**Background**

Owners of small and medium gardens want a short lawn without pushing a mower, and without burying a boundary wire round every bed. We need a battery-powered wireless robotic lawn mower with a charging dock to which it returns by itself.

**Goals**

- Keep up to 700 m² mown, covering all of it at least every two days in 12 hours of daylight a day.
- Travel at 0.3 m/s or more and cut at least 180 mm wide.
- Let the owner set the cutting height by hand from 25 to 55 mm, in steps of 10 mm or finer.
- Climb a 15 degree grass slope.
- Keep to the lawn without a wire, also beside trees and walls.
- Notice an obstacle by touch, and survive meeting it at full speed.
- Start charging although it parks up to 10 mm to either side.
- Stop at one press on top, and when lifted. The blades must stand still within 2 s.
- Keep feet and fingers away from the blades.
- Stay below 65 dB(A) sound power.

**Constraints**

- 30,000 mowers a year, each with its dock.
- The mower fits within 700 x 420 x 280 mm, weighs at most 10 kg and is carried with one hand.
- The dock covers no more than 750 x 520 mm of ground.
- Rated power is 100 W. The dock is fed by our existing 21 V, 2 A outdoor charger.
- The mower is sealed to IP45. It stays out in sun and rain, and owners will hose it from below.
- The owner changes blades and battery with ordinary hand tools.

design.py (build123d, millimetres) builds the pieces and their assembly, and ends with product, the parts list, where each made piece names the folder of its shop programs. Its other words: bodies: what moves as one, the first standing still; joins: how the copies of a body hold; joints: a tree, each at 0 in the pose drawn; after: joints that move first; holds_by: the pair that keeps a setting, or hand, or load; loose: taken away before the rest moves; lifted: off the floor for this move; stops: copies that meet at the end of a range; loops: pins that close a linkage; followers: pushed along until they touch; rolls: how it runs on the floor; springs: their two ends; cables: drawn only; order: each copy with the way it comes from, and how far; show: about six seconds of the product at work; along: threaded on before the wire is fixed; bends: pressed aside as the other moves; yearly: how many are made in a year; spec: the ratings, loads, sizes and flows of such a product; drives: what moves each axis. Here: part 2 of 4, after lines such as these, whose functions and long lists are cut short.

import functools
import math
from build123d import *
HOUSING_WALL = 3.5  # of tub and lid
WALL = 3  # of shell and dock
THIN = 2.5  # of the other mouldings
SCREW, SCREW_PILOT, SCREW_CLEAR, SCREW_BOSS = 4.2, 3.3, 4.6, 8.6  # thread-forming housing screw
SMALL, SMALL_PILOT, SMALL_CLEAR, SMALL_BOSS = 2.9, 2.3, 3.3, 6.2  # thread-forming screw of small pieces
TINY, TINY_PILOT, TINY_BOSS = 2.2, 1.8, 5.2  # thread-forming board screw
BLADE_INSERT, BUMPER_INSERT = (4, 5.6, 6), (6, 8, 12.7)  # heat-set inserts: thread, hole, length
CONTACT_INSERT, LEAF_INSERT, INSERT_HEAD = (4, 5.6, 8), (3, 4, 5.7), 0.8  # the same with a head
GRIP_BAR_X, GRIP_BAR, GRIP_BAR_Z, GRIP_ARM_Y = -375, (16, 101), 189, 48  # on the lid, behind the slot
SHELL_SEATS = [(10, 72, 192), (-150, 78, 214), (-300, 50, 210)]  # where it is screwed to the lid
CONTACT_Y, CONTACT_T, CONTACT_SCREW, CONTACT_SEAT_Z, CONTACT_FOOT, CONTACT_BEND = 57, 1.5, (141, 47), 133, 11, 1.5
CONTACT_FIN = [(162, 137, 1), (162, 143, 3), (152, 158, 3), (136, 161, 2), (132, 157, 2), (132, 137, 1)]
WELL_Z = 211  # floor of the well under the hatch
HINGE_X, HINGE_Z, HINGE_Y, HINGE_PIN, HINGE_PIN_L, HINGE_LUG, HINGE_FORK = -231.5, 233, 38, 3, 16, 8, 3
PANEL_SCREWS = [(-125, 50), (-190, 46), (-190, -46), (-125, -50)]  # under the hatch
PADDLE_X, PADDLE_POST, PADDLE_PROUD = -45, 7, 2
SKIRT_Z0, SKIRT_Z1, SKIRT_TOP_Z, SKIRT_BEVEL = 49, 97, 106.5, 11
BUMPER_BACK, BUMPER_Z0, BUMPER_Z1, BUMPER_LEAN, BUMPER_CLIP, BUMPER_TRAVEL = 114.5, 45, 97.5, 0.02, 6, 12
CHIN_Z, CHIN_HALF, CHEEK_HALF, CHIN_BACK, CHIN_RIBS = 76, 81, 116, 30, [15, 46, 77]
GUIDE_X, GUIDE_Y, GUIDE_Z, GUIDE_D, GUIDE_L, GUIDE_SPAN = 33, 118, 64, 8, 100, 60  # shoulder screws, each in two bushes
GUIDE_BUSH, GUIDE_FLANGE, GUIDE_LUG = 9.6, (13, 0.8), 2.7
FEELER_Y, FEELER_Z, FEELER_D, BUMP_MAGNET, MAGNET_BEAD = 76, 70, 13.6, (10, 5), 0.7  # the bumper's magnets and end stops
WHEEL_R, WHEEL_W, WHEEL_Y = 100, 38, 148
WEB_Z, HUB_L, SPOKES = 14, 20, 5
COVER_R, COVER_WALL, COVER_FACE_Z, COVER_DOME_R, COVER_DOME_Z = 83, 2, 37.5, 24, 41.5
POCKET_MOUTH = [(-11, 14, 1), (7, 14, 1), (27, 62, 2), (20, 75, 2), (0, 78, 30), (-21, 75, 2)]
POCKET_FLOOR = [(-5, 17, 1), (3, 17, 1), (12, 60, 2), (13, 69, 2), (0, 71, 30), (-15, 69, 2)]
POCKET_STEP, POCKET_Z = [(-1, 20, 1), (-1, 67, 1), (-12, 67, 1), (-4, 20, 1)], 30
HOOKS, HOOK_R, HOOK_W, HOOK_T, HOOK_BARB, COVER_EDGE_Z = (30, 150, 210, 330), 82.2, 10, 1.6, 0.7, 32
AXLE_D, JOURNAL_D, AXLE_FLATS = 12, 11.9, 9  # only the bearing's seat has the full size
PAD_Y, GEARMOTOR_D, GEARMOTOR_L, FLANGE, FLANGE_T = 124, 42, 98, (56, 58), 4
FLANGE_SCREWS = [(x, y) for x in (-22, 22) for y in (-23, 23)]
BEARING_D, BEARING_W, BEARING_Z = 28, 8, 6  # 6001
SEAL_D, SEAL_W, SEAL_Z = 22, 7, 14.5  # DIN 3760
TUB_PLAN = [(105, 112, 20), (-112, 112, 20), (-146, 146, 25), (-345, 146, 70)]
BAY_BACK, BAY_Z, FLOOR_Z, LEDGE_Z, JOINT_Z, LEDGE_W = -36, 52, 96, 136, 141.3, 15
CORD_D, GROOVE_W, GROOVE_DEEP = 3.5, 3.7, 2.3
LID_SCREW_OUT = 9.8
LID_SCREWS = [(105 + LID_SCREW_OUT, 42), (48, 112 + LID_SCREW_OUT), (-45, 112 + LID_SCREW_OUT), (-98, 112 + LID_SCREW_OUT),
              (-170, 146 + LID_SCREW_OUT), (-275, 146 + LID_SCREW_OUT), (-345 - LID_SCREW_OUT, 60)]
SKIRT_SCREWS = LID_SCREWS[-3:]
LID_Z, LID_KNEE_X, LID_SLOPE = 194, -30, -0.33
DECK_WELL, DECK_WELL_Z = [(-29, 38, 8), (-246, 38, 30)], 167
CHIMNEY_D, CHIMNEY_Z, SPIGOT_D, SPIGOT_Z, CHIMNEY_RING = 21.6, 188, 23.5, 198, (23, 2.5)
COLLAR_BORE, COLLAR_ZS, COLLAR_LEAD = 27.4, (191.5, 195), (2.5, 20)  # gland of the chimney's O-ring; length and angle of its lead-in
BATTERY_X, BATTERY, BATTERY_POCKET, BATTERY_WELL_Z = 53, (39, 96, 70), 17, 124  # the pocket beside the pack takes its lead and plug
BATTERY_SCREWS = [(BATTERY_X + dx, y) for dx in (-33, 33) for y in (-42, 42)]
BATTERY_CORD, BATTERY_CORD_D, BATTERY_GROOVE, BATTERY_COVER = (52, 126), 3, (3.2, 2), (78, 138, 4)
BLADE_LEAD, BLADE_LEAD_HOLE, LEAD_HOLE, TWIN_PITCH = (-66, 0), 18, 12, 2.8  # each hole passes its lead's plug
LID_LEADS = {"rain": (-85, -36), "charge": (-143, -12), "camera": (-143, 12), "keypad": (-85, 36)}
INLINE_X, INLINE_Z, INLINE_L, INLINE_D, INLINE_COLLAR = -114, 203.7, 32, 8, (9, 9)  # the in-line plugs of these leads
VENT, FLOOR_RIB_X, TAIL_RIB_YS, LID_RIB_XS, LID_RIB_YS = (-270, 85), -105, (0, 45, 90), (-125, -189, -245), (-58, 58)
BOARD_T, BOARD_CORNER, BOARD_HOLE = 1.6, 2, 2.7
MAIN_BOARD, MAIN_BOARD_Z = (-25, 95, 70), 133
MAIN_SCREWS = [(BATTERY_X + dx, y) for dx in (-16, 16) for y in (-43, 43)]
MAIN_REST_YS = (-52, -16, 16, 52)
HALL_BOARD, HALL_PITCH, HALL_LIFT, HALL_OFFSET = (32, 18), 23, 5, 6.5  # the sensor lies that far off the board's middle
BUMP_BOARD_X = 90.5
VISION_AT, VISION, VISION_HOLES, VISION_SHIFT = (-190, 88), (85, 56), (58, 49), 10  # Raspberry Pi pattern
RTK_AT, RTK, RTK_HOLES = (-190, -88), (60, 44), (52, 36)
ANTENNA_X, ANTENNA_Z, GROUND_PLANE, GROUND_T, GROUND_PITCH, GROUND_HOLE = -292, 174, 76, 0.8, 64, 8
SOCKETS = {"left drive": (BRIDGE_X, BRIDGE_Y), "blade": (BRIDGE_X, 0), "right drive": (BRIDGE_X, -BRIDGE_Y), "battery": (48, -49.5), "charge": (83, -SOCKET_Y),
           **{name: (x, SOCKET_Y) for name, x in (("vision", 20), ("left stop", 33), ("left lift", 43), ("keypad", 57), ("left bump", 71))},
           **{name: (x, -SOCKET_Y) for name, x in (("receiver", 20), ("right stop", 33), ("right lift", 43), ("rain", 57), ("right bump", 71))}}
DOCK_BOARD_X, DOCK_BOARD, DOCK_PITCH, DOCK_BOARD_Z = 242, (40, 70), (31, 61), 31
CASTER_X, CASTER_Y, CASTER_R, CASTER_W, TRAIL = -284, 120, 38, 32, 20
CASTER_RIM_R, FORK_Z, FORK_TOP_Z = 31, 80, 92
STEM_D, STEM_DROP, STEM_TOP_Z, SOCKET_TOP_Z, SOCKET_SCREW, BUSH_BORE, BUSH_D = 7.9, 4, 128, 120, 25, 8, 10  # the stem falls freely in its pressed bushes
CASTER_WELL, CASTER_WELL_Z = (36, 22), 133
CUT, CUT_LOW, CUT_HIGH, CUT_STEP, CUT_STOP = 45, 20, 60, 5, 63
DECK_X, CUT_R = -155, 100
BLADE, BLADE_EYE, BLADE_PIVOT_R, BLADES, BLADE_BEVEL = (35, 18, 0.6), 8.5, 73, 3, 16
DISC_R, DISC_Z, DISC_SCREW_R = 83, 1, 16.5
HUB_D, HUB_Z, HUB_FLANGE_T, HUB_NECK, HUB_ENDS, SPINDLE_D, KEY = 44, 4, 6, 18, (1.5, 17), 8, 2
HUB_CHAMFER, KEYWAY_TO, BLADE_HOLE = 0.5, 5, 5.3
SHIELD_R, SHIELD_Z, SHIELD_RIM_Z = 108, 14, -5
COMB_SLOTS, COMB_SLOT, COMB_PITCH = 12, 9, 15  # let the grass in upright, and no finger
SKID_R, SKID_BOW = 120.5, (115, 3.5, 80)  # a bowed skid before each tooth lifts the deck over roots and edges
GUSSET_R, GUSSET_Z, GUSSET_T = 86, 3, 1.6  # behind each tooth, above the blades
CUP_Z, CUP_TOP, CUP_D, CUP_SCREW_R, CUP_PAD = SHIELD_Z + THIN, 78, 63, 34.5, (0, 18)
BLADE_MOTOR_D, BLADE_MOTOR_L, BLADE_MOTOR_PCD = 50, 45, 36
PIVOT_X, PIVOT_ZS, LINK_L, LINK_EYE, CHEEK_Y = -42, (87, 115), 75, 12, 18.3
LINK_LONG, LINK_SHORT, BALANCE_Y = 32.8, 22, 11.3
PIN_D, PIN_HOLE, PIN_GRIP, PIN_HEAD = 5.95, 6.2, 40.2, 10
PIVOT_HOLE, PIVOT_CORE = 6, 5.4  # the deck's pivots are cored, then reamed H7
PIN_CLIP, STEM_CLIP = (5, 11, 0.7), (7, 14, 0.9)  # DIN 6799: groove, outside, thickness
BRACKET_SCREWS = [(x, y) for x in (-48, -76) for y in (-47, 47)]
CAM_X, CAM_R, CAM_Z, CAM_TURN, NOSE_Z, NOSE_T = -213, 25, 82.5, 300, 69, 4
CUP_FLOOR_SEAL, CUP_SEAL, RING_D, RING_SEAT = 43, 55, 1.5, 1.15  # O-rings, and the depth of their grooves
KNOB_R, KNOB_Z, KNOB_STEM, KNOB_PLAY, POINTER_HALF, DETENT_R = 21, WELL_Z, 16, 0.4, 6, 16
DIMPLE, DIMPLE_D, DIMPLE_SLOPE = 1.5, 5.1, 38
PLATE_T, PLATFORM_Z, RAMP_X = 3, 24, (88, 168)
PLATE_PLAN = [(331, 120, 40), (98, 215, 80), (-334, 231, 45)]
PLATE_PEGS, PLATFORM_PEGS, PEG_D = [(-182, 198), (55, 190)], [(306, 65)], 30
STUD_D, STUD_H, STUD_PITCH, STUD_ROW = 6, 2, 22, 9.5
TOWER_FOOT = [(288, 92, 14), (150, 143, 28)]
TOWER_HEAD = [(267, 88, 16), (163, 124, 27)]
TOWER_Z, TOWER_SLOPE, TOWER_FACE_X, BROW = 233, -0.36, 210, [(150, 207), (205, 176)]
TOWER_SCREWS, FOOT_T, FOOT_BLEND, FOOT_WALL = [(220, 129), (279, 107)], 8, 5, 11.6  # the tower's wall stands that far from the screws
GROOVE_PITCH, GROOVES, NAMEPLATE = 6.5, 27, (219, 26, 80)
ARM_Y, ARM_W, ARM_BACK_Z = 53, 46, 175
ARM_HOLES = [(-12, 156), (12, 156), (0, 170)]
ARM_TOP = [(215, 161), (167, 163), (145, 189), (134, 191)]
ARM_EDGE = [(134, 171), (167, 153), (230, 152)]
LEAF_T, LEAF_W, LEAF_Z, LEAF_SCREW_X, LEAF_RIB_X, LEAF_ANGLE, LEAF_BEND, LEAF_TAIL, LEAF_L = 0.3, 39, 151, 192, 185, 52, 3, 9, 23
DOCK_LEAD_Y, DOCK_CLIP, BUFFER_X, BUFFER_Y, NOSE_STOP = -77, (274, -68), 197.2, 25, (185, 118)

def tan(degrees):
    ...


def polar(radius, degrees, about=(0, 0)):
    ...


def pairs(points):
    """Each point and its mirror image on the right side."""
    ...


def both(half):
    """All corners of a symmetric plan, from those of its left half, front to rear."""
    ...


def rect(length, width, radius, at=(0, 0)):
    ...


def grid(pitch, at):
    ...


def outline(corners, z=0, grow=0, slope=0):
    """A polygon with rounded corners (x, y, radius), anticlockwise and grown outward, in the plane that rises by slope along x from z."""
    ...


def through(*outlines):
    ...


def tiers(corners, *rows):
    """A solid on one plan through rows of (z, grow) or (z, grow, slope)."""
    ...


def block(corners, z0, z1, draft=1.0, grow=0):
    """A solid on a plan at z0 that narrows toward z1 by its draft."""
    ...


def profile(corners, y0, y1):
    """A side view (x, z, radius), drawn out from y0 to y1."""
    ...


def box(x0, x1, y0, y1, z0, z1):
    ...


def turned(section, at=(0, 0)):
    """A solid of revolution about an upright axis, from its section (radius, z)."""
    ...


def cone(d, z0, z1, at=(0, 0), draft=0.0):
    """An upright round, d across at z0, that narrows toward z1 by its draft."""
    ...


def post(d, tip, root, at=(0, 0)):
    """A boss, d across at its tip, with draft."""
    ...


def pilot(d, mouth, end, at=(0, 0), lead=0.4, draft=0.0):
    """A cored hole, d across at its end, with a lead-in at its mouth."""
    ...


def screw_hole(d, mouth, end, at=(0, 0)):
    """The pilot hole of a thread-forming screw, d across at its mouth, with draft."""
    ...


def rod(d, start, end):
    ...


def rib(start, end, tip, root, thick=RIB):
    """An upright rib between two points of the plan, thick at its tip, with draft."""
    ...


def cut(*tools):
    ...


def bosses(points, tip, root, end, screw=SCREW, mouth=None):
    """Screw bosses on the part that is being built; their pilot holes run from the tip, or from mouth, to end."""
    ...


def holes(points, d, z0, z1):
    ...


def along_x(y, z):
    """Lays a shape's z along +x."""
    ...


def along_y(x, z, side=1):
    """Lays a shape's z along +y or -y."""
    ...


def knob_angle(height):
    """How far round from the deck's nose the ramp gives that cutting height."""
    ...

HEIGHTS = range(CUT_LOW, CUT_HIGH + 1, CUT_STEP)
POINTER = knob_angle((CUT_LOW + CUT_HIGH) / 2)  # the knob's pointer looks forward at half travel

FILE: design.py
def cover_form(depth):
    """The right wheel's cover as a solid, depth under its face: a dished disc, five swept pockets and the hub's dome."""
    disc = turned([(0, 20 - depth), (COVER_R - depth + 0.25, 20 - depth), (COVER_R - depth, COVER_FACE_Z - 1 - depth * 0.6), (COVER_R - 2 - depth * 0.4, COVER_FACE_Z - depth), (0, COVER_FACE_Z + 1.5 - depth)])
    pocket = through(outline(POCKET_FLOOR, POCKET_Z - depth, depth * 0.6), outline(POCKET_MOUTH, COVER_FACE_Z + 2, depth * 1.2))
    step = tiers(POCKET_STEP, (POCKET_Z - 2.5 - depth, depth * 0.6 - 0.4), (POCKET_Z + 0.3 - depth, depth * 0.6 + 1.2))
    dome = turned([(0, 22), (COVER_DOME_R + 1 - depth, 22), (COVER_DOME_R - depth, 33 - depth * 0.3), (COVER_DOME_R - 4 - depth * 0.7, COVER_DOME_Z - 3 - depth * 0.7), (15 - depth * 0.2, COVER_DOME_Z - depth),
                   (13.5 + depth * 0.2, COVER_DOME_Z - depth), (12.5, COVER_DOME_Z - 0.8 - depth), (0, COVER_DOME_Z - 0.3 - depth)])
    return disc.cut(*(Rot(0, 0, k * 360 / SPOKES) * (pocket + step) for k in range(SPOKES))) + dome


def hook_notches(grow=0):
    """The notches in the cover's edge through which the mould forms the hooks' barbs."""
    return [Rot(0, 0, a) * block(rect(40, HOOK_W + 0.4, 0, (HOOK_R + 20, 0)), WEB_Z - grow, 70, -0.6, grow) for a in HOOKS]


def make_right_cover():
    with BuildPart() as cover:
        add(cover_form(0))
        cut(cover_form(COVER_WALL))
        cut(turned([(COVER_R - 3, 10), (COVER_R + 2, 10), (COVER_R + 2, COVER_EDGE_Z), (COVER_R - 3, COVER_EDGE_Z)]))
        add([post(4, WEB_Z + WALL, POCKET_Z - 1, polar(58, 84 + k * 360 / SPOKES)) for k in range(SPOKES)])  # feet that stand on the wheel's web
        tip, root = WEB_Z - 4, COVER_FACE_Z - 1.2
        hook = profile([(HOOK_R - HOOK_T, tip, 0), (HOOK_R - 0.3, tip, 0), (HOOK_R + HOOK_BARB, WEB_Z - 0.7, 0), (HOOK_R + HOOK_BARB, root, 0), (HOOK_R - HOOK_T - 0.3, root, 0)], -10, 10)
        hook &= block(rect(10, HOOK_W - 0.4, 0, (HOOK_R, 0)), tip, COVER_FACE_Z, -0.6)
        add([Rot(0, 0, a) * hook for a in HOOKS])
        cut(*hook_notches())
    return cover.part


def make_left_cover():
    with BuildPart() as cover:
        add(mirror(make_right_cover(), Plane.YZ, mode=Mode.PRIVATE))
    return cover.part


# The sealed chassis

CASTERS = pairs([(CASTER_X, CASTER_Y)])
SOCKET_SCREWS = [(x + dx, y) for x, y in CASTERS for dx in (-SOCKET_SCREW, SOCKET_SCREW)]
LIFT_BOARD_Y, STOP_BOARD_X = CASTER_Y - HALL_OFFSET, PADDLE_X - HALL_OFFSET  # their sensors lie on the magnets' axes
BUMP_SCREWS = pairs([(BUMP_BOARD_X, FEELER_Y + dy) for dy in (-HALL_PITCH / 2, HALL_PITCH / 2)])
LIFT_SCREWS = pairs([(CASTER_X + dx, LIFT_BOARD_Y) for dx in (-HALL_PITCH / 2, HALL_PITCH / 2)])
STOP_SCREWS = pairs([(STOP_BOARD_X, HINGE_Y + dy) for dy in (-HALL_PITCH / 2, HALL_PITCH / 2)])
GUIDE_LUG_XS = GUIDE_X + GUIDE_FLANGE[1] + GUIDE_LUG / 2, GUIDE_X + GUIDE_SPAN - GUIDE_FLANGE[1] - GUIDE_LUG / 2
MODULE_SCREWS = grid(VISION_HOLES, VISION_AT) + grid(RTK_HOLES, RTK_AT)
ANTENNA_SCREWS = grid((GROUND_PITCH, GROUND_PITCH), (ANTENNA_X, 0))
BUMP_Z, LIFT_Z, MODULE_Z, STOP_Z = *(z + HOUSING_WALL + HALL_LIFT for z in (BAY_Z, CASTER_WELL_Z, FLOOR_Z)), LID_Z - HOUSING_WALL - HALL_LIFT
CORD_OUT, LID_HOLE_Z = 0.95, (JOINT_Z + SKIRT_TOP_Z) / 2
DECK_STOP_Z = CUT_STOP + CUP_TOP + THIN + 3


def tub_form(depth, top):
    """The tub as a solid, depth inside its outer face: a deep bay in front and a high floor over the deck."""
    grow = lambda z: (z - LEDGE_Z) * tan(1) - depth
    rows = [(BAY_Z + depth, grow(BAY_Z) - 3 + depth * 0.6), (BAY_Z + 3 + depth * 0.4, grow(BAY_Z + 3 + depth * 0.4)), (top, grow(top))]
    step = profile([(BAY_BACK + 1 + depth, 30, 0), (BAY_BACK + depth, FLOOR_Z + depth, 5 + depth), (-400, FLOOR_Z + depth, 0), (-400, 30, 0)], -200, 200)
    return tiers(both(TUB_PLAN), *rows) - step


def tub_wells(grow):
    """The wells that open downward: deck, knob spindle, battery and casters, grown from their inside."""
    return [block(both(DECK_WELL), 40, DECK_WELL_Z + grow, 1, grow),
            cone(CHIMNEY_D + 2 * grow, CHIMNEY_Z + grow, DECK_WELL_Z - 1, (CAM_X, 0), -0.6),
            block(rect(BATTERY[0] + 0.5, BATTERY[1] + BATTERY_POCKET + 0.5, 4, (BATTERY_X, 0)), BATTERY_WELL_Z + grow, 40, -1, grow),
            *(block(rect(*CASTER_WELL, 9, at), CASTER_WELL_Z + grow, 90, -1, grow) for at in CASTERS)]


def motor_bore():
    """The gear motor's way through the wall, with the seat of its O-ring."""
    r, inside = GEARMOTOR_D / 2, TUB_PLAN[0][1] - 5.5
    return turned([(0, inside), (r + 0.2, inside), (r + 0.4, PAD_Y - 1.5), (r + 2.4, PAD_Y - 1.5), (r + 2.4, PAD_Y), (0, PAD_Y)])


def make_tub():
    plan = both(TUB_PLAN)
    with BuildPart() as tub:
        add(tub_form(0, JOINT_Z - 1))
        add(tiers(plan, (LEDGE_Z, -1), (LEDGE_Z + 0.1, 4), (LEDGE_Z + 2.1, 4.1), (LEDGE_Z + 2.3, LEDGE_W), (JOINT_Z, LEDGE_W)))
        cut(tub_form(HOUSING_WALL, JOINT_Z + 1))
        inside = tub_form(1, 200)
        for well in tub_wells(HOUSING_WALL):
            add(well & inside)
        shoulder, r = COLLAR_ZS[0], SPIGOT_D / 2
        cut(turned([(COLLAR_BORE / 2 - 0.4, shoulder + 0.1), (COLLAR_BORE / 2 + 1.4, shoulder - 4.8), (COLLAR_BORE / 2 + 1.4, shoulder + 0.1)], (CAM_X, 0)))  # clears the lead-in of the lid's collar
        add(turned([(0, shoulder - 1), (r, shoulder - 1), (r, SPIGOT_Z - 1), (r - 0.6, SPIGOT_Z), (0, SPIGOT_Z)], (CAM_X, 0)))
        cut(*tub_wells(0))
        y = (BATTERY_POCKET - BATTERY[1]) / 2 - 1.9
        add([rib((BATTERY_X + way * 16.3, y), (BATTERY_X + way * 22, y), BAY_Z + 2, BATTERY_WELL_Z + 1) for way in (1, -1)])  # keep the pack out of the pocket
        cut(tiers(plan, (JOINT_Z - GROOVE_DEEP, CORD_OUT + GROOVE_W / 2), (JOINT_Z + 1, CORD_OUT + GROOVE_W / 2))
            - tiers(plan, (JOINT_Z - 4, CORD_OUT - GROOVE_W / 2), (JOINT_Z + 2, CORD_OUT - GROOVE_W / 2)))  # groove of the rim seal
        for at in pairs(LID_SCREWS):
            low = SKIRT_TOP_Z if (at[0], abs(at[1])) in SKIRT_SCREWS else LEDGE_Z - 8
            add(post(SCREW_BOSS - 0.6, low, JOINT_Z - 1, at))
        for (x, y), (dx, dy) in zip(SKIRT_SCREWS, ((0, -1), (0, -1), (1, 0))):  # webs tie the skirt's posts to the wall
            reach = LID_SCREW_OUT + 2
            add([rib((x, side * y), (x + dx * reach, side * (y + dy * reach)), SKIRT_TOP_Z, LEDGE_Z + 3, 2.2) for side in (1, -1)])
        cut(*(screw_hole(SCREW_PILOT, JOINT_Z, LID_HOLE_Z, at) for at in pairs(LID_SCREWS)), *(screw_hole(SCREW_PILOT, SKIRT_TOP_Z, LID_HOLE_Z, at) for at in pairs(SKIRT_SCREWS)))
        bosses(BRACKET_SCREWS + SOCKET_SCREWS, FLOOR_Z + 14, FLOOR_Z + 1, FLOOR_Z + 12, mouth=FLOOR_Z)
        bosses(BATTERY_SCREWS, BAY_Z + 13, BAY_Z + 1, BAY_Z + 11, mouth=BAY_Z)
        bosses(MAIN_SCREWS, MAIN_BOARD_Z, BATTERY_WELL_Z + 1, MAIN_BOARD_Z - 6, TINY)
        for points, z in ((BUMP_SCREWS, BUMP_Z), (LIFT_SCREWS, LIFT_Z), (MODULE_SCREWS, MODULE_Z)):
            bosses(points, z, z - HALL_LIFT - 1, z - 6, TINY)
        add([rib((BAY_BACK + 2.5, y), (MAIN_BOARD[0] + 2.5, y), MAIN_BOARD_Z, BAY_Z + 2, 1.5) - tub_wells(1)[0] for y in MAIN_REST_YS])
        add([rib((FLOOR_RIB_X, side * 39), (FLOOR_RIB_X, side * 111), FLOOR_Z + 12, FLOOR_Z + 2) for side in (1, -1)])
        add([rib((-350, y), (DECK_WELL[1][0] - 2, y), FLOOR_Z + 16, FLOOR_Z + 2, 2) & inside for y in {side * y for y in TAIL_RIB_YS for side in (1, -1)}])
        add(rib((DECK_X - 5, CUP_PAD[1]), (DECK_X + 9, CUP_PAD[1]), DECK_STOP_Z, DECK_WELL_Z + 1, 2.4))  # the deck's upper stop
        for side in (1, -1):
            axle = along_y(0, WHEEL_R, side)
            wall = TUB_PLAN[0][1] - 2
            add([axle * cone(GEARMOTOR_D + 7.4, PAD_Y, wall, draft=-1), *(axle * post(SCREW_BOSS - 0.6, PAD_Y, wall, at) for at in FLANGE_SCREWS)])
            add([axle * rib((x * 0.7, y * 0.7), (x, y), PAD_Y, wall, 3) for x, y in FLANGE_SCREWS])
            cut(axle * motor_bore())
            cut(*(axle * screw_hole(SCREW_PILOT, PAD_Y, PAD_Y - 12.5, at) for at in FLANGE_SCREWS))
            add([rib((x, side * (wall - 2)), (x, side * (GUIDE_Y + 7.5)), GUIDE_Z - 8, LEDGE_Z + 3, GUIDE_LUG - 0.3) - inside for x in GUIDE_LUG_XS])  # guides of the bumper
            cut(rod(GUIDE_BUSH, (GUIDE_X, side * GUIDE_Y, GUIDE_Z), (GUIDE_X + GUIDE_SPAN, side * GUIDE_Y, GUIDE_Z)))
        cut(cone(KNOB_STEM + 0.1, SPIGOT_Z, CHIMNEY_Z - 1, (CAM_X, 0), -0.6))
        holes([BLADE_LEAD], BLADE_LEAD_HOLE, DECK_WELL_Z, DECK_WELL_Z + HOUSING_WALL)
        cut(block(rect(13, 8, 1.5, SOCKETS["battery"]), BATTERY_WELL_Z, BATTERY_WELL_Z + HOUSING_WALL))  # the main board's XT30 socket looks into the pocket
    return tub.part


def lid_height(x):
    return LID_Z + min(LID_SLOPE * (x - LID_KNEE_X), 0)


def lid_form(depth):
    dome = tiers(both(TUB_PLAN), (JOINT_Z - 3 - depth, -HOUSING_WALL - 0.6 - depth * 0.85), (JOINT_Z, -HOUSING_WALL - 0.3 - depth), (LID_Z - 6 - depth * 0.4, -WALL - 3.3 - depth), (LID_Z - depth, -WALL - 9 - depth * 0.4))
    drop = depth * math.hypot(1, LID_SLOPE)
    slope = profile([(150, lid_height(150) - drop, 0), (150, 230, 0), (LID_KNEE_X - 60, 230, 0), (LID_KNEE_X - 60, LID_Z - 60 * LID_SLOPE - drop, 0)], -200, 200)
    return dome - slope


def plug_cradle(x, y):
    """A notched rib for an in-line plug; the top panel closes over it."""
    r = INLINE_D / 2
    notch = profile([(-r - 0.05, INLINE_Z - r, r), (r + 0.05, INLINE_Z - r, r), (r + 0.2, INLINE_Z + r, 0), (-r - 0.2, INLINE_Z + r, 0)], -2, 2)
    return rib((x, y - r - 2.2), (x, y + r + 2.2), INLINE_Z + 2, LID_Z - 1, 2) - Pos(x, y) * Rot(0, 0, 90) * notch


def grip_room():
    """Room for the fingers under the carrying bar."""
    return block(rect(60, GRIP_BAR[1] + 30, 0, (TUB_PLAN[-1][0] - LEDGE_W - 30.5, 0)), JOINT_Z, GRIP_BAR_Z, 7)


def make_lid():
    ceiling, bar, (lead, angle) = LID_Z - HOUSING_WALL, rect(*GRIP_BAR, 2, (GRIP_BAR_X, 0)), COLLAR_LEAD
    with BuildPart() as lid:
        add(lid_form(0))
        add(tiers(both(TUB_PLAN), (JOINT_Z, LEDGE_W), (JOINT_Z + WALL, LEDGE_W)))
        add([rib((GRIP_BAR_X, y), (TUB_PLAN[-1][0] + 15, y), LID_Z, JOINT_Z + 1, WALL) - grip_room() for y in (GRIP_ARM_Y, -GRIP_ARM_Y)])
        add(tiers(bar, (GRIP_BAR_Z - 4, -4), (GRIP_BAR_Z - 2.8, -1.2), (GRIP_BAR_Z, 0), (LID_Z, -0.1)))  # the mower is carried by this bar
        cut(tiers(bar, (GRIP_BAR_Z - 1, -5), (GRIP_BAR_Z + 1, -WALL - 0.1), (LID_Z, -WALL)))
        cut(lid_form(HOUSING_WALL))
        ribs = [rib((x, -150), (x, 150), ceiling - 8, LID_Z) for x in LID_RIB_XS] + [rib((-350, y), (LID_RIB_XS[0], y), ceiling - 8, LID_Z) for y in LID_RIB_YS]
        add([each & lid_form(1.5) for each in ribs])
        for x, y, z in pairs(SHELL_SEATS):
            bosses([(x, y)], z, lid_height(x) - 2, lid_height(x) + (-0.3 if x > LID_KNEE_X else 0.5))
        bosses(PANEL_SCREWS, WELL_Z - THIN, LID_Z - 1, LID_Z + 0.5)
        bosses(STOP_SCREWS, STOP_Z, LID_Z - 1, STOP_Z + 5.8, TINY)
        bosses(ANTENNA_SCREWS, ANTENNA_Z, LID_Z - 1, ANTENNA_Z + 7, TINY)
        holes(pairs(LID_SCREWS), SCREW_CLEAR, JOINT_Z, JOINT_Z + WALL)
        holes(LID_LEADS.values(), LEAD_HOLE, ceiling, LID_Z)
        add([plug_cradle(INLINE_X + way * (INLINE_COLLAR[1] / 2 + 1.2), y) for _, y in LID_LEADS.values() for way in (1, -1)])
        (low, high), r = COLLAR_ZS, COLLAR_BORE / 2
        add([post(COLLAR_BORE + 6, low - lead, ceiling + 1, (CAM_X, 0)), post(COLLAR_BORE + 6, SPIGOT_Z, LID_Z - 1, (CAM_X, 0))])  # the collar closes round the chimney's O-ring, centred by the spigot
        cut(turned([(0, low - lead), (r + lead * tan(angle), low - lead), (r, low), (r, high), (0, high)], (CAM_X, 0)), pilot(SPIGOT_D + 0.2, high, SPIGOT_Z, (CAM_X, 0), 0.3))
        holes([VENT], 5, ceiling, LID_Z)
    return lid.part


def make_battery_cover():
    (length, width, thick), (wide, deep) = BATTERY_COVER, BATTERY_GROOVE
    with BuildPart() as cover:
        add(block(rect(length, width, 8), 0, -thick, 3))
        cut(block(rect(*BATTERY_CORD, 9), -deep, 1, 0, wide / 2) - block(rect(*BATTERY_CORD, 9), -thick, 2, 0, -wide / 2))
        cut(*(cone(SCREW_CLEAR, 0, -thick, (x - BATTERY_X, y), -1) for x, y in BATTERY_SCREWS))
    return cover.part


def make_bearing_housing(stock=0):
    """Carries the wheel's bearing and lip seal, on the gear motor's pilot. z counts outward from the tub's pad; stock is left in the seats for boring."""
    end = SEAL_Z + SEAL_W
    with BuildPart() as housing:
        with BuildSketch(Plane.XY.offset(FLANGE_T)):
            RectangleRounded(*FLANGE, 6)
        extrude(amount=FLANGE_T, taper=2)
        add(turned([(0, FLANGE_T), (17.6, FLANGE_T), (17.4, SEAL_Z + 0.5), (14.4, SEAL_Z + 3), (14.2, end + 1.8), (0, end + 1.8)]))
        add([rib(polar(15, a), polar(25, a), SEAL_Z - 1, FLANGE_T + 2, 2.4) for a in range(0, 360, 90)])
        draft, land = 0.6 if stock else 0, FLANGE_T + RING_SEAT
        cut(cone(BEARING_D + 3.8, FLANGE_T, land))  # seat of the O-ring round the pilot
        for d, mouth, floor in ((BEARING_D, land, BEARING_Z + BEARING_W), (SEAL_D, BEARING_Z + BEARING_W, end)):
            cut(cone(d - 2 * stock, mouth, floor, draft=draft), cone(d + 0.6, mouth, mouth + 0.8, draft=45))
        holes([(0, 0)], AXLE_D + 1.5, end, end + 2)
        cut(*(cone(SCREW_CLEAR, FLANGE_T, 2 * FLANGE_T, at, -1) for at in FLANGE_SCREWS))
    return housing.part


def make_ground_plane():
    with BuildPart() as plate:
        with BuildSketch():
            RectangleRounded(GROUND_PLANE, GROUND_PLANE, 5)
            Circle(GROUND_HOLE / 2, mode=Mode.SUBTRACT)
            with GridLocations(GROUND_PITCH, GROUND_PITCH, 2, 2):
                Circle(BOARD_HOLE / 2, mode=Mode.SUBTRACT)
        extrude(amount=GROUND_T)
    return plate.part


def board(length, width, screws):
    with BuildPart() as pcb:
        with BuildSketch():
            RectangleRounded(length, width, BOARD_CORNER)
            with Locations(*screws):
                Circle(BOARD_HOLE / 2, mode=Mode.SUBTRACT)
        extrude(amount=BOARD_T)
    return pcb.part


MAIN_X, MAIN_SIZE = (MAIN_BOARD[0] + MAIN_BOARD[1]) / 2, (MAIN_BOARD[1] - MAIN_BOARD[0], 2 * MAIN_BOARD[2])
MAIN_HOLES = [(x - MAIN_X, y) for x, y in MAIN_SCREWS]
HALL_HOLES, DOCK_HOLES = [(-HALL_PITCH / 2, 0), (HALL_PITCH / 2, 0)], grid(DOCK_PITCH, (0, 0))


def make_main_board():
    return board(*MAIN_SIZE, MAIN_HOLES)


def make_hall_board():
    return board(*HALL_BOARD, HALL_HOLES)

def make_dock_board():
    return board(*DOCK_BOARD, DOCK_HOLES)


def charging_blade(side):
    """A fin that stands out of the bonnet, with a foot bent toward the middle."""
    t, radius = CONTACT_T, CONTACT_BEND
    x, reach = CONTACT_SCREW[0], CONTACT_Y - CONTACT_SCREW[1]
    y, z = -t / 2 - radius, CONTACT_SEAT_Z + radius
    with BuildPart() as blade:
        add(profile(CONTACT_FIN, -t / 2, t / 2))
        add(box(x - CONTACT_FOOT / 2, x + CONTACT_FOOT / 2, -t / 2, t / 2, z, CONTACT_FIN[0][1] + 1))
        with BuildSketch(Plane.YZ.offset(x - CONTACT_FOOT / 2)):
            with Locations((y, z)):
                Circle(radius + t)
                Circle(radius, mode=Mode.SUBTRACT)
                Rectangle(10, 10, align=(Align.MIN, Align.MAX), mode=Mode.INTERSECT)
        extrude(amount=CONTACT_FOOT)
        add(block([(x + CONTACT_FOOT / 2, y, 0), (x - CONTACT_FOOT / 2, y, 0), (x - CONTACT_FOOT / 2, -reach - 5, 2), (x + CONTACT_FOOT / 2, -reach - 5, 2)], CONTACT_SEAT_Z - t, CONTACT_SEAT_Z, 0))
        holes([(x, -reach)], SCREW_CLEAR, CONTACT_SEAT_Z - t, CONTACT_SEAT_Z)
        if side < 0:
            mirror(about=Plane.XZ, mode=Mode.REPLACE)
    return blade.part


def make_left_charging_blade():
    return charging_blade(1)


def make_right_charging_blade():
    return charging_blade(-1)


STUD_SECTION = [(0, -13), (1.2, -13), (1.5, -12.5), (1.5, 0), (2.3, 0), (2.3, 3.4), (1.8, 4), (0, 4)]


def make_rain_stud():
    with BuildPart() as stud:
        add(turned(STUD_SECTION))
    return stud.part


# Cutting deck

CUP_PIN_X, CUP_PIN_ZS = PIVOT_X - LINK_L - DECK_X, [z - CUT for z in PIVOT_ZS]
CUP_SCREWS = [polar(CUP_SCREW_R, a) for a in range(45, 360, 90)]
MOTOR_HOLES = [polar(BLADE_MOTOR_PCD / 2, a) for a in range(0, 360, 60)]
DISC_SCREWS = [polar(DISC_SCREW_R, 60 + k * 120) for k in range(3)]
BLADE_ANGLES = [k * 360 / BLADES for k in range(BLADES)]
MOTOR_Z = CUP_Z + WALL


def pivot_bores(x, zs, reamed):
    return [rod(PIVOT_HOLE if reamed else PIVOT_CORE, (x, -CHEEK_Y - 4, z), (x, CHEEK_Y + 4, z)) for z in zs]


def make_motor_cup(reamed=True):
    r = CUP_D / 2
    with BuildPart() as cup:
        add(turned([(0, CUP_Z), (r - 3.5, CUP_Z), (r - 2.5, CUP_Z + 1), (r - 1.7, CUP_TOP - 3), (r, CUP_TOP - 3), (r, CUP_TOP), (0, CUP_TOP)]))
        side = profile([(CUP_PIN_X + 7, CUP_PIN_ZS[0] - 7, 6), (CUP_PIN_X + 7.5, CUP_TOP, 0), (18, CUP_TOP, 0), (18, CUP_PIN_ZS[0] - 16, 0)], -30, 30)
        add([side & rib((10, y), (60, y), CUP_PIN_ZS[0] - 17, CUP_TOP, 2.2) for y in (CHEEK_Y, -CHEEK_Y)])
        add([post(SMALL_BOSS + 1, CUP_TOP - 10, CUP_TOP, at) for at in CUP_SCREWS])
        add([rib((x * 0.84, y * 0.84), (x, y), CUP_TOP - 10, CUP_TOP, 3) for x, y in CUP_SCREWS])
        nose_z = NOSE_Z + NOSE_T / 2  # the nose rides on the height cam
        add([rod(NOSE_T, (3 - r, 0, nose_z), (-r - 12, 0, nose_z)), block(rect(15, NOSE_T, 0, (-r - 4.5, 0)), nose_z, CUP_TOP, -0.6)])
        cut(turned([(0, MOTOR_Z), (r - 5.6, MOTOR_Z), (r - 5, MOTOR_Z + 0.6), (r - 4.1, CUP_TOP - RING_SEAT), (r - 2.1, CUP_TOP - RING_SEAT), (r - 2.1, CUP_TOP), (0, CUP_TOP)]))
        cut(*(screw_hole(SMALL_PILOT, CUP_TOP, CUP_TOP - 8.2, at) for at in CUP_SCREWS))
        inner = CUP_FLOOR_SEAL / 2 - 0.1  # groove of the O-ring round the motor's screws and spindle
        cut(turned([(inner, MOTOR_Z - RING_SEAT), (inner + 2, MOTOR_Z - RING_SEAT), (inner + 2, MOTOR_Z), (inner, MOTOR_Z)]))
        holes([(0, 0)], 22.2, CUP_Z, MOTOR_Z)
        holes(MOTOR_HOLES, 4.5, CUP_Z, MOTOR_Z)
        cut(*pivot_bores(CUP_PIN_X, CUP_PIN_ZS, reamed))
    return cup.part


def make_cup_cap():
    r, hole = CUP_D / 2, BLADE_LEAD_HOLE / 2
    with BuildPart() as cap:
        with BuildSketch():
            Circle(r)
            with PolarLocations(CUP_SCREW_R - 3, 4, 45):
                SlotOverall(14, 8)
            with Locations(*CUP_SCREWS):
                Circle(SMALL_CLEAR / 2, mode=Mode.SUBTRACT)
            Circle(hole, mode=Mode.SUBTRACT)
        extrude(amount=THIN)
        add(turned([(r - 6.1, -3), (r - 4.8, -3), (r - 4.3, -2.4), (r - 4.3, 1), (r - 6.2, 1)]))
        add(turned([(hole, THIN - HOUSING_WALL), (hole + 3, THIN - HOUSING_WALL), (hole + 4, 0), (hole, 0)]))  # as thick as the grommet's groove
    return cap.part


def shield_inside(grow=0):
    """The section of the room under the shield, from its rim to its middle."""
    return [(SHIELD_R - THIN + grow, SHIELD_RIM_Z), (CUT_R + 3 + grow, SHIELD_Z - 4.5 + grow), (CUT_R - 1.5, SHIELD_Z + grow), (HUB_NECK / 2 + 1, SHIELD_Z + grow)]


def skid_bowl():
    """The solid on whose underside the skids' edges lie."""
    section = [(0, SHIELD_RIM_Z, 0), (SHIELD_R, SHIELD_RIM_Z, 0), SKID_BOW, (SKID_R, SHIELD_Z, 0), (SKID_R - 0.2, CUP_Z, 0), (0, CUP_Z, 0)]
    return Solid.revolve(Plane.XZ * Face(outline(section)), 360, Axis.Z)


def make_blade_shield():
    """A dish whose rim reaches below the blades, with a comb on skids in front."""
    top, r = SHIELD_Z + THIN, CUP_D / 2
    with BuildPart() as shield:
        add(turned([*shield_inside(), (HUB_NECK / 2 + 1, top), (CUT_R - 0.4, top), (CUT_R + 5.4, SHIELD_Z - 3.3), (SHIELD_R, SHIELD_RIM_Z)]))
        roof = cone(2 * CUT_R, top, SHIELD_RIM_Z - 2, draft=-1)
        cut(*(block(rect(SHIELD_R, COMB_SLOT, 0, (SHIELD_R / 2 + 10, (k - (COMB_SLOTS - 1) / 2) * COMB_PITCH)), SHIELD_RIM_Z - 1, top, -0.6) - roof for k in range(COMB_SLOTS)))
        teeth = [(k - COMB_SLOTS / 2) * COMB_PITCH for k in range(COMB_SLOTS + 1)]
        outside = skid_bowl() - turned([(0, SHIELD_RIM_Z), *shield_inside(1), (0, SHIELD_Z + 1)])
        add([outside & rib((r, y), (SKID_R + 1, y), top, SHIELD_RIM_Z) for y in teeth])
        corner = turned([(GUSSET_R, SHIELD_Z), (SHIELD_R - THIN, GUSSET_Z), *shield_inside(0.5)[1:3], (GUSSET_R, top - 1)])
        add([corner & rib((0, y), (SHIELD_R, y), GUSSET_Z, top, GUSSET_T) for y in teeth[1:-1]])
        add(turned([(r - 2, top - 1), (r + 0.1, top - 1), (r - 0.1, top + 8), (r - 1.9, top + 8)]))
        for a in range(15, 375, 30):  # the ribs are deep at the sides, where bracket and cam leave room
            deep = 8 if 30 < a % 180 < 150 else 2
            side = profile([(r - 1, top - 1, 0), (CUT_R - 2, top - 1, 0), (CUT_R - 4, top + 2, 0), (r - 1, top + deep, 0)], -5, 5)
            add(Rot(0, 0, a) * (side & rib((0, 0), (SHIELD_R, 0), top + 8, top - 1, 1.5)))
        holes(MOTOR_HOLES[0::2], 4.5, SHIELD_Z, top)
        holes(MOTOR_HOLES[1::2], 9, SHIELD_Z, top)
    return shield.part


def make_disc_hub():
    low, high = HUB_ENDS
    with BuildPart() as hub:
        with BuildSketch(Plane.XZ):
            with BuildLine():
                Polyline((SPINDLE_D / 2, low), (HUB_NECK / 2, low), (HUB_NECK / 2, HUB_Z), (HUB_D / 2, HUB_Z), (HUB_D / 2, HUB_Z + HUB_FLANGE_T),
                         (HUB_NECK / 2, HUB_Z + HUB_FLANGE_T), (HUB_NECK / 2, high), (SPINDLE_D / 2, high), close=True)
            make_face()
        revolve(axis=Axis.Z)
        rims = hub.edges().filter_by(GeomType.CIRCLE)
        chamfer([e for e in rims if e.radius > HUB_NECK or abs(e.center().Z - low) < 0.01 or abs(e.center().Z - high) < 0.01], HUB_CHAMFER)
        with BuildSketch():  # DIN 6885 keyway
            Rectangle(KEYWAY_TO, KEY, align=(Align.MIN, Align.CENTER))
            with Locations(*DISC_SCREWS):
                Circle(2)
        extrude(amount=high, mode=Mode.SUBTRACT)
    return hub.part


def make_blade_disc():
    top = DISC_Z + WALL
    with BuildPart() as disc:
        add(turned([(0, -6), (7, -6), (10.6, -3.6), (11.4, DISC_Z), (DISC_R, DISC_Z), (DISC_R - 0.1, top + 3), (DISC_R - 2.1, top + 3), (DISC_R - 2.2, top),
                    (HUB_NECK / 2 + 0.1, top), (HUB_NECK / 2 + 0.05, DISC_Z), (8.4, -2.4), (6.4, -3.7), (0, -3.7)]))  # its dome skids over the ground first
        add([rib(polar(HUB_D / 2 + 1, a), polar(DISC_R - 1, a), top + 3, top - 1) for a in range(0, 360, 60)])
        pivots, (_, hole, deep) = [polar(BLADE_PIVOT_R, a) for a in BLADE_ANGLES], BLADE_INSERT
        add([post(2 * hole, top + 6, top - 1, at) for at in pivots])
        holes(pivots, hole, DISC_Z, DISC_Z + deep + 1)
        holes(DISC_SCREWS, 4.5, DISC_Z, top)
    return disc.part


def make_blade():
    length, width, thick = BLADE
    bevel = thick / tan(BLADE_BEVEL)
    with BuildPart() as blade:
        with BuildSketch(Plane.YZ.offset(-BLADE_EYE)):
            Polygon((-width / 2, 0), (width / 2, 0), (width / 2 - bevel, thick), (bevel - width / 2, thick), align=None)
        extrude(amount=length)
        Hole(BLADE_HOLE / 2)
    return blade.part


def make_deck_link(reamed=True):
    """An I-beam with a long and a short eye; the balance spring hooks in beside the short one."""
    low = -LINK_LONG / 2
    mid, high, r = low + LINK_SHORT / 2, low + LINK_SHORT, LINK_EYE / 2
    with BuildPart() as link:
        add(tiers(rect(LINK_L, 10, 0, (LINK_L / 2, 0)), (low + 0.5, -0.15), (mid, 0), (high - 0.5, -0.15)))
        cut(*(block(rect(LINK_L - 2 * r, 6, 1, (LINK_L / 2, 0)), mid + way * 1.2, mid + way * 12, -0.7) for way in (1, -1)))
        add([turned([(0, low), (r - 0.15, low), (r, mid), (r - 0.012 * (end - mid), end), (0, end)], (x, 0)) for x, end in ((0, -low), (LINK_L, high))])
        for x, end in ((0, -low), (LINK_L, high)):
            cut(*(pilot(PIVOT_CORE, mouth, (low + end) / 2, (x, 0), 0.5, 0.55) for mouth in (low, end)))
            if reamed:
                holes([(x, 0)], PIVOT_HOLE, low, end)
    return link.part


def make_deck_bracket(reamed=True):
    mid, low, high = FLOOR_Z - WALL / 2, PIVOT_ZS[0] - 6.5, PIVOT_ZS[1] + 7
    front = PIVOT_X + 10.3
    with BuildPart() as bracket:
        add(tiers(rect(20, 2 * CHEEK_Y + 3.4, 1.5, (front - 10, 0)), (low, -0.2), (mid, 0), (high, -0.35)))
        cut(tiers(rect(30, 2 * CHEEK_Y - 3.4, 0.5, (front - 18, 0)), (low - 1, 0.2), (mid, 0), (high + 1, 0.35)))
        add([block(rect(42, 35, 3, (-62, side * (CHEEK_Y + 18))), FLOOR_Z - WALL, FLOOR_Z, 0) for side in (1, -1)])
        add([rib((-80, side * (CHEEK_Y + 2)), (front - 19, side * CHEEK_Y), FLOOR_Z + 10, mid, 2) for side in (1, -1)])
        holes(BRACKET_SCREWS, SCREW_CLEAR, FLOOR_Z - WALL, FLOOR_Z)
        cut(*pivot_bores(PIVOT_X, PIVOT_ZS, reamed))
    return bracket.part


def pin_section(d, grip, head, clip, tail):
    """A headed pin along z from under its head, with the groove of a DIN 6799 clip after grip."""
    r, groove, end = d / 2, clip[0], grip + clip[2] + 0.05
    return [(0, -2), (head / 2 - 0.4, -2), (head / 2, -1.6), (head / 2, 0), (r, 0), (r, grip), (groove / 2, grip), (groove / 2, end), (r, end), (r, grip + tail - 0.5), (r - 0.5, grip + tail), (0, grip + tail)]


PIN_SECTION = pin_section(PIN_D, PIN_GRIP, PIN_HEAD, PIN_CLIP, 2.8)
STEM_GRIP = SOCKET_TOP_Z + 1 + STEM_DROP - FORK_Z
STEM_SECTION = pin_section(STEM_D, STEM_GRIP, 13, STEM_CLIP, STEM_TOP_Z - FORK_Z - STEM_GRIP)


def make_pivot_pin():
    with BuildPart() as pin:
        add(turned(PIN_SECTION))
    return pin.part


def drive_flats(grow, z0, z1):
    """The cam's two-flat spigot, and its socket in the knob."""
    return cone(9.4 + 2 * grow, z0, z1, draft=0.6) & block(rect(12, 7.4, 0), z0, z1, 0.6, grow)


CAM_TOP_Z = CHIMNEY_Z - KNOB_PLAY
KNOB_WEB_Z = CAM_TOP_Z + 14


def make_height_cam():
    """A drum whose rim is one turn of a ramp."""
    rise = (CUT_HIGH - CUT_LOW) / CAM_TURN
    lead = math.atan(math.degrees(rise) / (CAM_R - 2.7))
    at_nose = CUT + NOSE_Z + NOSE_T / 2 * (1 - 1 / math.cos(lead))
    start, end, floor = knob_angle(CUT_LOW) - 12, knob_angle(CUT_HIGH) + 12, CAM_Z + WALL
    sections = []
    for k in range(28):
        angle = start + (end - start) * k / 27
        top = at_nose + rise * angle
        lean, foot = (top - floor + 1) * tan(0.6), angle + 2 * (k / 27) ** 4
        along = Vector(*polar(1, angle))
        shift = Vector(*polar(CAM_R - 1.5, foot)) - along * (CAM_R - 1.5)
        sections.append(Wire.make_polygon([along * (CAM_R - 3.2) + shift + (0, 0, floor - 1), along * (CAM_R - 0.2) + shift + (0, 0, floor - 1), along * (CAM_R - 0.2 - lean) + (0, 0, top), along * (CAM_R - 3.2 + lean) + (0, 0, top)]))
    with BuildPart() as cam:
        add(turned([(9, CAM_Z), (CAM_R, CAM_Z), (CAM_R - 0.06, floor), (11.5, floor), (CHIMNEY_D / 2 - 0.35, CAM_TOP_Z), (0, CAM_TOP_Z), (0, CAM_TOP_Z - WALL), (8, CAM_TOP_Z - WALL)]))
        add(Solid.make_loft(sections))
        add(drive_flats(0, CAM_TOP_Z - 1, KNOB_WEB_Z - 0.3))
        cut(screw_hole(SCREW_PILOT, KNOB_WEB_Z - 0.3, CAM_TOP_Z))
    return cam.part


def make_height_knob():
    r, top, web = KNOB_STEM / 2, KNOB_Z + 17, KNOB_WEB_Z
    with BuildPart() as knob:
        add(turned([(0, CAM_TOP_Z), (r - 0.3, CAM_TOP_Z), (r, KNOB_Z), (KNOB_R, KNOB_Z), (KNOB_R, KNOB_Z + WALL), (r, KNOB_Z + WALL), (r - 0.2, top), (0, top)]))
        add(Rot(0, 0, POINTER) * tiers(rect(2 * KNOB_R - 2, 4.4, 2), (KNOB_Z + 1, 0), (top - 2, -0.2), (top - 0.5, -1)))  # grip
        add(Rot(0, 0, POINTER) * block([(*polar(KNOB_R + out, way * POINTER_HALF), 0) for out, way in ((-1, -1), (3, -1), (3, 1), (-1, 1))], KNOB_Z, KNOB_Z + WALL, 0))  # pointer and end stop
        cut(drive_flats(0.05, CAM_TOP_Z - 1, web), cone(9.4, web + WALL, top, draft=-0.6), cone(SCREW_CLEAR, web, web + WALL))
        cut(*(cone(DIMPLE_D, KNOB_Z, KNOB_Z + DIMPLE, polar(DETENT_R, knob_angle(h)), 90 - DIMPLE_SLOPE) for h in HEIGHTS))
    return knob.part


# Casters, about the swivel axis

def make_caster_fork():
    with BuildPart() as fork:
        add(block(rect(46, 2 * CHEEK_Y + 4, 2, (-9, 0)), FORK_Z, FORK_Z + 3.5, 1))
        side = profile([(-TRAIL + 5, CASTER_R - 9, 7), (13, FORK_Z - 6, 8), (13.2, FORK_Z + 1, 0), (-31, FORK_Z + 1, 0), (-TRAIL - 9, CASTER_R - 9, 7)], -30, 30)
        add([side & rib((-40, y), (20, y), CASTER_R - 10, FORK_Z + 1, 2.6) for y in (CHEEK_Y, -CHEEK_Y)])
        add(rib((11.5, -CHEEK_Y), (11.5, CHEEK_Y), FORK_Z - 6, FORK_Z + 1, 2.2))
        add(post(15, FORK_TOP_Z, FORK_Z + 2))
        add([rib(polar(6, a), polar(length, a), FORK_Z + 7.5, FORK_Z + 2, 2.2) for a, length in ((90, 17), (180, 18), (270, 17))])
        cut(block(rect(20, 10, 4.9, (-SOCKET_SCREW - 5, 0)), FORK_Z, FORK_TOP_Z, -1))  # a driver reaches the socket's rear screw through here
        cut(pilot(STEM_D - 0.08, FORK_Z, FORK_TOP_Z), rod(PIN_HOLE, (-TRAIL, -22, CASTER_R), (-TRAIL, 22, CASTER_R)))
    return fork.part


def make_caster_wheel():
    half, hub, r = CASTER_W / 2 - 1, LINK_LONG / 2 + 0.2, CASTER_RIM_R
    side = [(PIN_HOLE / 2 + 0.19, hub - 0.4), (PIN_HOLE / 2 + 0.55, hub), (6.3, hub), (6.5, 1.5), (18, 1.5), (18.15, half - 2), (20, half - 2), (20.15, 1.5), (r - 3, 1.5), (r - 2.8, half), (r, half)]
    with BuildPart() as wheel:
        add(turned([*side, (r + 0.3, 0), *((radius, -z) for radius, z in reversed(side)), (PIN_HOLE / 2 + 0.03, 0)]))
    return wheel.part


def make_caster_tyre():
    half, r = CASTER_W / 2 - 1, CASTER_RIM_R
    with BuildPart() as tyre:
        with BuildSketch(Plane.XZ):
            with BuildLine():
                Polyline((r + 2.5, half), (r, half), (r + 0.3, 0), (r, -half), (r + 2.5, -half))
                ThreePointArc((r + 2.5, -half), (CASTER_R, 0), (r + 2.5, half))
            make_face()
        revolve(axis=Axis.Z)
    return tyre.part


def make_caster_stem():
    with BuildPart() as stem:
        add(turned(STEM_SECTION))
    return stem.part


def make_caster_socket(reamed=True):
    low = FLOOR_Z - WALL
    with BuildPart() as socket:
        with BuildSketch(Plane.XY.offset(low)):
            RectangleRounded(2 * SOCKET_SCREW + 13, 30, 11)
            with GridLocations(2 * SOCKET_SCREW, 0, 2, 1):
                Circle(SCREW_CLEAR / 2, mode=Mode.SUBTRACT)
        extrude(amount=WALL)
        add(post(16, SOCKET_TOP_Z, low + 1))
        add([rib(polar(7, a), polar(length, a), FLOOR_Z + 14, low + 1, 2) for a, length in ((0, 18.1), (90, 11.1), (180, 18.1), (270, 11.1))])  # centre it in its well
        for mouth, way in ((low, 1), (SOCKET_TOP_Z, -1)):
            cut(cone(BUSH_D + 0.8, mouth, mouth + way, draft=45), cone(BUSH_D - 0.4, mouth, low + 14, draft=0.6))
        if reamed:
            holes([(0, 0)], BUSH_D, low, SOCKET_TOP_Z)
    return socket.part


# Charging dock

DOCK_SCREWS = grid(DOCK_PITCH, (DOCK_BOARD_X, 0))


def plate_form(depth):
    rise = PLATFORM_Z / (RAMP_X[1] - RAMP_X[0])
    drop = depth * math.hypot(1, rise)
    top = profile([(400, -20, 0), (400, PLATFORM_Z - depth, 0), (RAMP_X[1] + (drop - depth) / rise, PLATFORM_Z - depth, 40), (RAMP_X[0] + (drop - depth * 1.3) / rise, -depth * 1.3, 40), (-400, -depth * 1.3, 0), (-400, -20, 0)], -260, 260)
    return tiers(both(PLATE_PLAN), (-PLATE_T - depth, -depth * 0.85), (PLATFORM_Z + 1, -4.5 - depth)) & top


def studs():
    """Grip studs along the edges and over the plate's rear corners."""
    edge = lambda x: PLATE_PLAN[2][1] + (PLATE_PLAN[1][1] - PLATE_PLAN[2][1]) * (x - PLATE_PLAN[2][0]) / (PLATE_PLAN[1][0] - PLATE_PLAN[2][0]) - 14
    points = [(x, edge(x) - row * STUD_ROW) for row in range(9) for k in range(19) if (x := -322 + STUD_PITCH * (k + row % 2 / 2)) < (75 if row < 3 else -205)]
    return [p for p in points if all(math.dist(p, peg) > PEG_D / 2 + 5 for peg in PLATE_PEGS) and (p[0] > -290 or p[1] < 186 or math.dist(p, (-290, 186)) < 35)]


def make_dock_plate():
    with BuildPart() as plate:
        add(plate_form(0))
        cut(plate_form(WALL))
        inside = plate_form(1.5)
        ribs = [rib((x, -200), (x, 200), -PLATE_T, PLATFORM_Z) for x in (150, 195, 248)] + [rib((100, y), (340, y), -PLATE_T, PLATFORM_Z) for y in (-90, -25, 25, 90)]
        add([each & inside for each in ribs])
        add([cone(STUD_D, 0, STUD_H, at, 30) for at in pairs(studs())])
        add([cone(PEG_D + 4, PLATFORM_Z - 7, PLATFORM_Z - 1, at, -3) for at in pairs(PLATFORM_PEGS)])
        for points, top, deep in ((PLATE_PEGS, 0, 1.2), (PLATFORM_PEGS, PLATFORM_Z, 4)):  # seats and cross slots of the ground pegs
            for at in pairs(points):
                cut(cone(PEG_D - 1, top - deep, top + 0.1, at, -8), *(block(rect(*size, 1.5, at), top - 8, top, 0) for size in ((22, 4), (4, 22))))
        bosses([*pairs(TOWER_SCREWS), DOCK_CLIP], PLATFORM_Z - 13.5, PLATFORM_Z - 1, PLATFORM_Z - 11.5, mouth=PLATFORM_Z)
        bosses(DOCK_SCREWS, DOCK_BOARD_Z, PLATFORM_Z - 1, DOCK_BOARD_Z - 6, TINY)
        add([rib((x, -80), (x, 80), PLATFORM_Z + 3, PLATFORM_Z - 1) for x in (TOWER_FACE_X - 1.1, TOWER_FACE_X + WALL + 1.1)])  # slot of the tower's face
    return plate.part


def roof(depth, x=0):
    """The height at x of the plane that lies depth under the tower's sloping top."""
    return TOWER_Z + TOWER_SLOPE * (x - TOWER_HEAD[1][0]) - depth * math.hypot(1, TOWER_SLOPE)


def tower_form(depth):
    rounding = [(10 + depth * 0.2, -depth), (3 + depth * 0.7, -1.8 - depth * 0.7), (depth, -7 - depth * 0.2)]
    return through(outline(both(TOWER_FOOT), PLATFORM_Z - depth * 0.1, -depth), *(outline(both(TOWER_HEAD), roof(down), grow, TOWER_SLOPE) for down, grow in rounding))


def tower_trim(lift=0):
    """What is cut from the tower to leave its brow over the mower's nose."""
    (x0, z0), (x1, z1) = BROW
    return profile([(x1 + 4 + lift, 0, 0), (x1 + lift, z1 + lift, 6), (x0, z0 + lift, 0), (120, z0 + lift, 0), (120, 0, 0)], -200, 200)


def make_dock_tower():
    with BuildPart() as tower:
        add(tower_form(0))
        (x0, y0), (x1, y1) = TOWER_SCREWS
        for side in (1, -1):
            foot = Pos((x0 + x1) / 2, side * (y0 + y1) / 2) * Rot(0, 0, side * math.degrees(math.atan2(y1 - y0, x1 - x0)))
            add(foot * block(rect(80, 24, 6, (-0.5, -side * 1.5)), PLATFORM_Z, PLATFORM_Z + FOOT_T, 5))
            top = PLATFORM_Z + FOOT_T
            blend = profile([(-FOOT_WALL - 2, top - 1, 0), (-6.4, top - 1, 0), (-6.4, top, 0), (-FOOT_WALL, top, FOOT_BLEND), (-FOOT_WALL - 1, top + 9, 0), (-FOOT_WALL - 2, top + 9, 0)], -40, 40)
            add(foot * (Rot(0, 0, 90 * side) * blend & block(rect(70, 40, 0, (-1.5, 0)), top - 1, top + 9, 5)))
            cut(foot * block(rect(74.5, 13, 4.5, (-0.5, side * 0.6)), PLATFORM_Z + WALL, top + 0.1, -3), foot * block(rect(70, 9, 2, (-1.5, -side * 12.8)), PLATFORM_Z - 1, top - THIN, 3))
        cut(tower_form(WALL), tower_trim())
        for k in range(GROOVES):
            y, (x, length, width) = (k - (GROOVES - 1) / 2) * GROOVE_PITCH, NAMEPLATE
            end = min(256, TOWER_HEAD[1][0] + (TOWER_HEAD[1][1] - 12 - abs(y)) * 2.9)
            spans = [(183, x - length / 2 - 2), (x + length / 2 + 2, end)] if abs(y) < width / 2 + 2 else [(183, end)]
            cut(*(tiers(rect(b - a, 2.6, 0, ((a + b) / 2, y)), (roof(1), 0, TOWER_SLOPE), (roof(-0.5), 0.9, TOWER_SLOPE)) for a, b in spans))
        add(tiers(rect(*NAMEPLATE[1:], 3, (NAMEPLATE[0], 0)), (roof(0.5), 0.5, TOWER_SLOPE), (roof(-1.2), -0.5, TOWER_SLOPE)))
        add([rib((x, -80), (x, 80), roof(10, TOWER_FACE_X), 230) & tower_form(2) for x in (TOWER_FACE_X - 1.3, TOWER_FACE_X + WALL + 1.3)])  # slot of the face
        holes(pairs(TOWER_SCREWS), SCREW_CLEAR, PLATFORM_Z, PLATFORM_Z + WALL)
        cut(tower_notch())
    return tower.part


def tower_notch(grow=0):
    return block(rect(14, 6.5, 0, (TOWER_FOOT[0][0] - 3, DOCK_LEAD_Y)), PLATFORM_Z - 1, PLATFORM_Z + 6.5 + grow, 3, grow)


ARM_SCREWS = [(side * ARM_Y + y, z) for side in (1, -1) for y, z in ARM_HOLES]


def make_tower_face():
    back = TOWER_FACE_X + WALL
    with BuildPart() as face:
        add(tower_form(WALL + 0.3) & box(TOWER_FACE_X, back, -150, 150, PLATFORM_Z, 240))
        add([along_x(side * y, 110) * rib((-78, 0), (78, 0), back + 7, back - 1) for y in (BUFFER_Y, 80) for side in (1, -1)])
        add([along_x(y, (CHIN_Z + BUMPER_Z1) / 2) * rib((-14, 0), (14, 0), BUFFER_X, back - 1) for y in (BUFFER_Y, -BUFFER_Y)])  # press the bumper once the mower is home
        add([along_x(y, NOSE_STOP[1]) * rib((-8, 0), (8, 0), NOSE_STOP[0], back - 1) for y in (BUFFER_Y, -BUFFER_Y)])  # meet the shell's nose before the leaves bend too far
        cut(*(rod(SMALL_CLEAR, (TOWER_FACE_X, y, z), (back, y, z)) for y, z in ARM_SCREWS))
        cut(*(rod(5, (TOWER_FACE_X, y, LEAF_Z - 2), (back, y, LEAF_Z - 2)) for y in (ARM_Y, -ARM_Y)))
    return face.part


def arm_form(depth):
    (x0, z0), (x1, z1), (x2, z2), (x3, z3) = ARM_TOP
    side = profile([(x0, 140 - depth, 0), (x0, z0 - depth, 0), (x1 - depth * 0.4, z1 - depth, 10 + depth), (x2 - depth * 0.5, z2 - depth * 0.92, 4), (x3 - 5, z3 - depth, 0), (x3 - 5, 140 - depth, 0)], -30, 30)
    return side & block(rect(TOWER_FACE_X + 3 - x3, ARM_W, 3, ((TOWER_FACE_X + 3 + x3) / 2, 0)), 139 - depth, 200, 1, 0.4 - depth)


def arm_trim(lift=0):
    return profile([(260, 100, 0), (260, ARM_EDGE[-1][1] + lift, 0), *((x, z + lift, 0) for x, z in reversed(ARM_EDGE)), (90, ARM_EDGE[0][1] + lift, 0), (90, 100, 0)], -70, 70)


def make_dock_arm():
    with BuildPart() as arm:
        add(arm_form(0))
        cut(arm_form(2.2))
        add(block(rect(WALL + 4, ARM_W - 3, 0, (TOWER_FACE_X + 0.5, 0)), ARM_TOP[0][1] - 1, ARM_BACK_Z, 0.8))
        for y, z in ARM_HOLES:
            add([rod(SMALL_BOSS, (TOWER_FACE_X - 8, y, z), (TOWER_FACE_X, y, z)), block(rect(8, SMALL_BOSS, 0, (TOWER_FACE_X - 4, y)), z, ARM_TOP[0][1] - 1, -0.6)])
        cut(arm_trim(), box(TOWER_FACE_X, 230, -30, 30, 140, 200))
        seat, (_, hole, deep) = LEAF_Z + LEAF_T, LEAF_INSERT
        add(post(2 * hole, seat + INSERT_HEAD, ARM_TOP[0][1], (LEAF_SCREW_X, 0)))
        holes([(LEAF_SCREW_X, 0)], hole, seat, seat + deep + 2)
        add([rib((LEAF_SCREW_X - 20, y), (TOWER_FACE_X - 7, y), LEAF_Z - 0.5, ARM_TOP[0][1], 1.4) for y in (LEAF_W / 2 + 1, -LEAF_W / 2 - 1)])  # stiffen the arm and keep the leaf straight
        add(rib((LEAF_RIB_X, -LEAF_W / 2 - 1), (LEAF_RIB_X, LEAF_W / 2 + 1), seat, ARM_TOP[0][1], 1.4))  # backs the leaf across its width
        cut(*(along_x(y, z) * screw_hole(SMALL_PILOT, TOWER_FACE_X, TOWER_FACE_X - 7.2) for y, z in ARM_HOLES))
    return arm.part


def leaf_knee():
    """Where the leaf's bend begins, so that its slope bears on the charging blade's corner."""
    normal = Vector(*polar(1, 90 - LEAF_ANGLE))
    corner = outline(CONTACT_FIN).edges().filter_by(GeomType.CIRCLE).sort_by_distance(CONTACT_FIN[2][:2])[0]
    reach = corner.arc_center.dot(normal) + corner.radius - 0.02
    return (reach + LEAF_BEND + LEAF_T - (LEAF_Z + LEAF_T + LEAF_BEND) * normal.Y) / normal.X


def make_dock_leaf():
    knee, r = leaf_knee(), LEAF_BEND + LEAF_T / 2
    with BuildPart() as leaf:
        with BuildSketch(Plane.XZ):
            with BuildLine():
                flat = Line((LEAF_SCREW_X + LEAF_TAIL, LEAF_Z + LEAF_T / 2), (knee, LEAF_Z + LEAF_T / 2))
                bend = JernArc(flat @ 1, flat % 1, r, -LEAF_ANGLE)
                Line(bend @ 1, bend @ 1 + bend % 1 * LEAF_L)
            trace(line_width=LEAF_T)
        extrude(amount=LEAF_W / 2, both=True)
        holes([(LEAF_SCREW_X, 0)], SMALL_CLEAR, LEAF_Z - 1, LEAF_Z + 1)
    return leaf.part
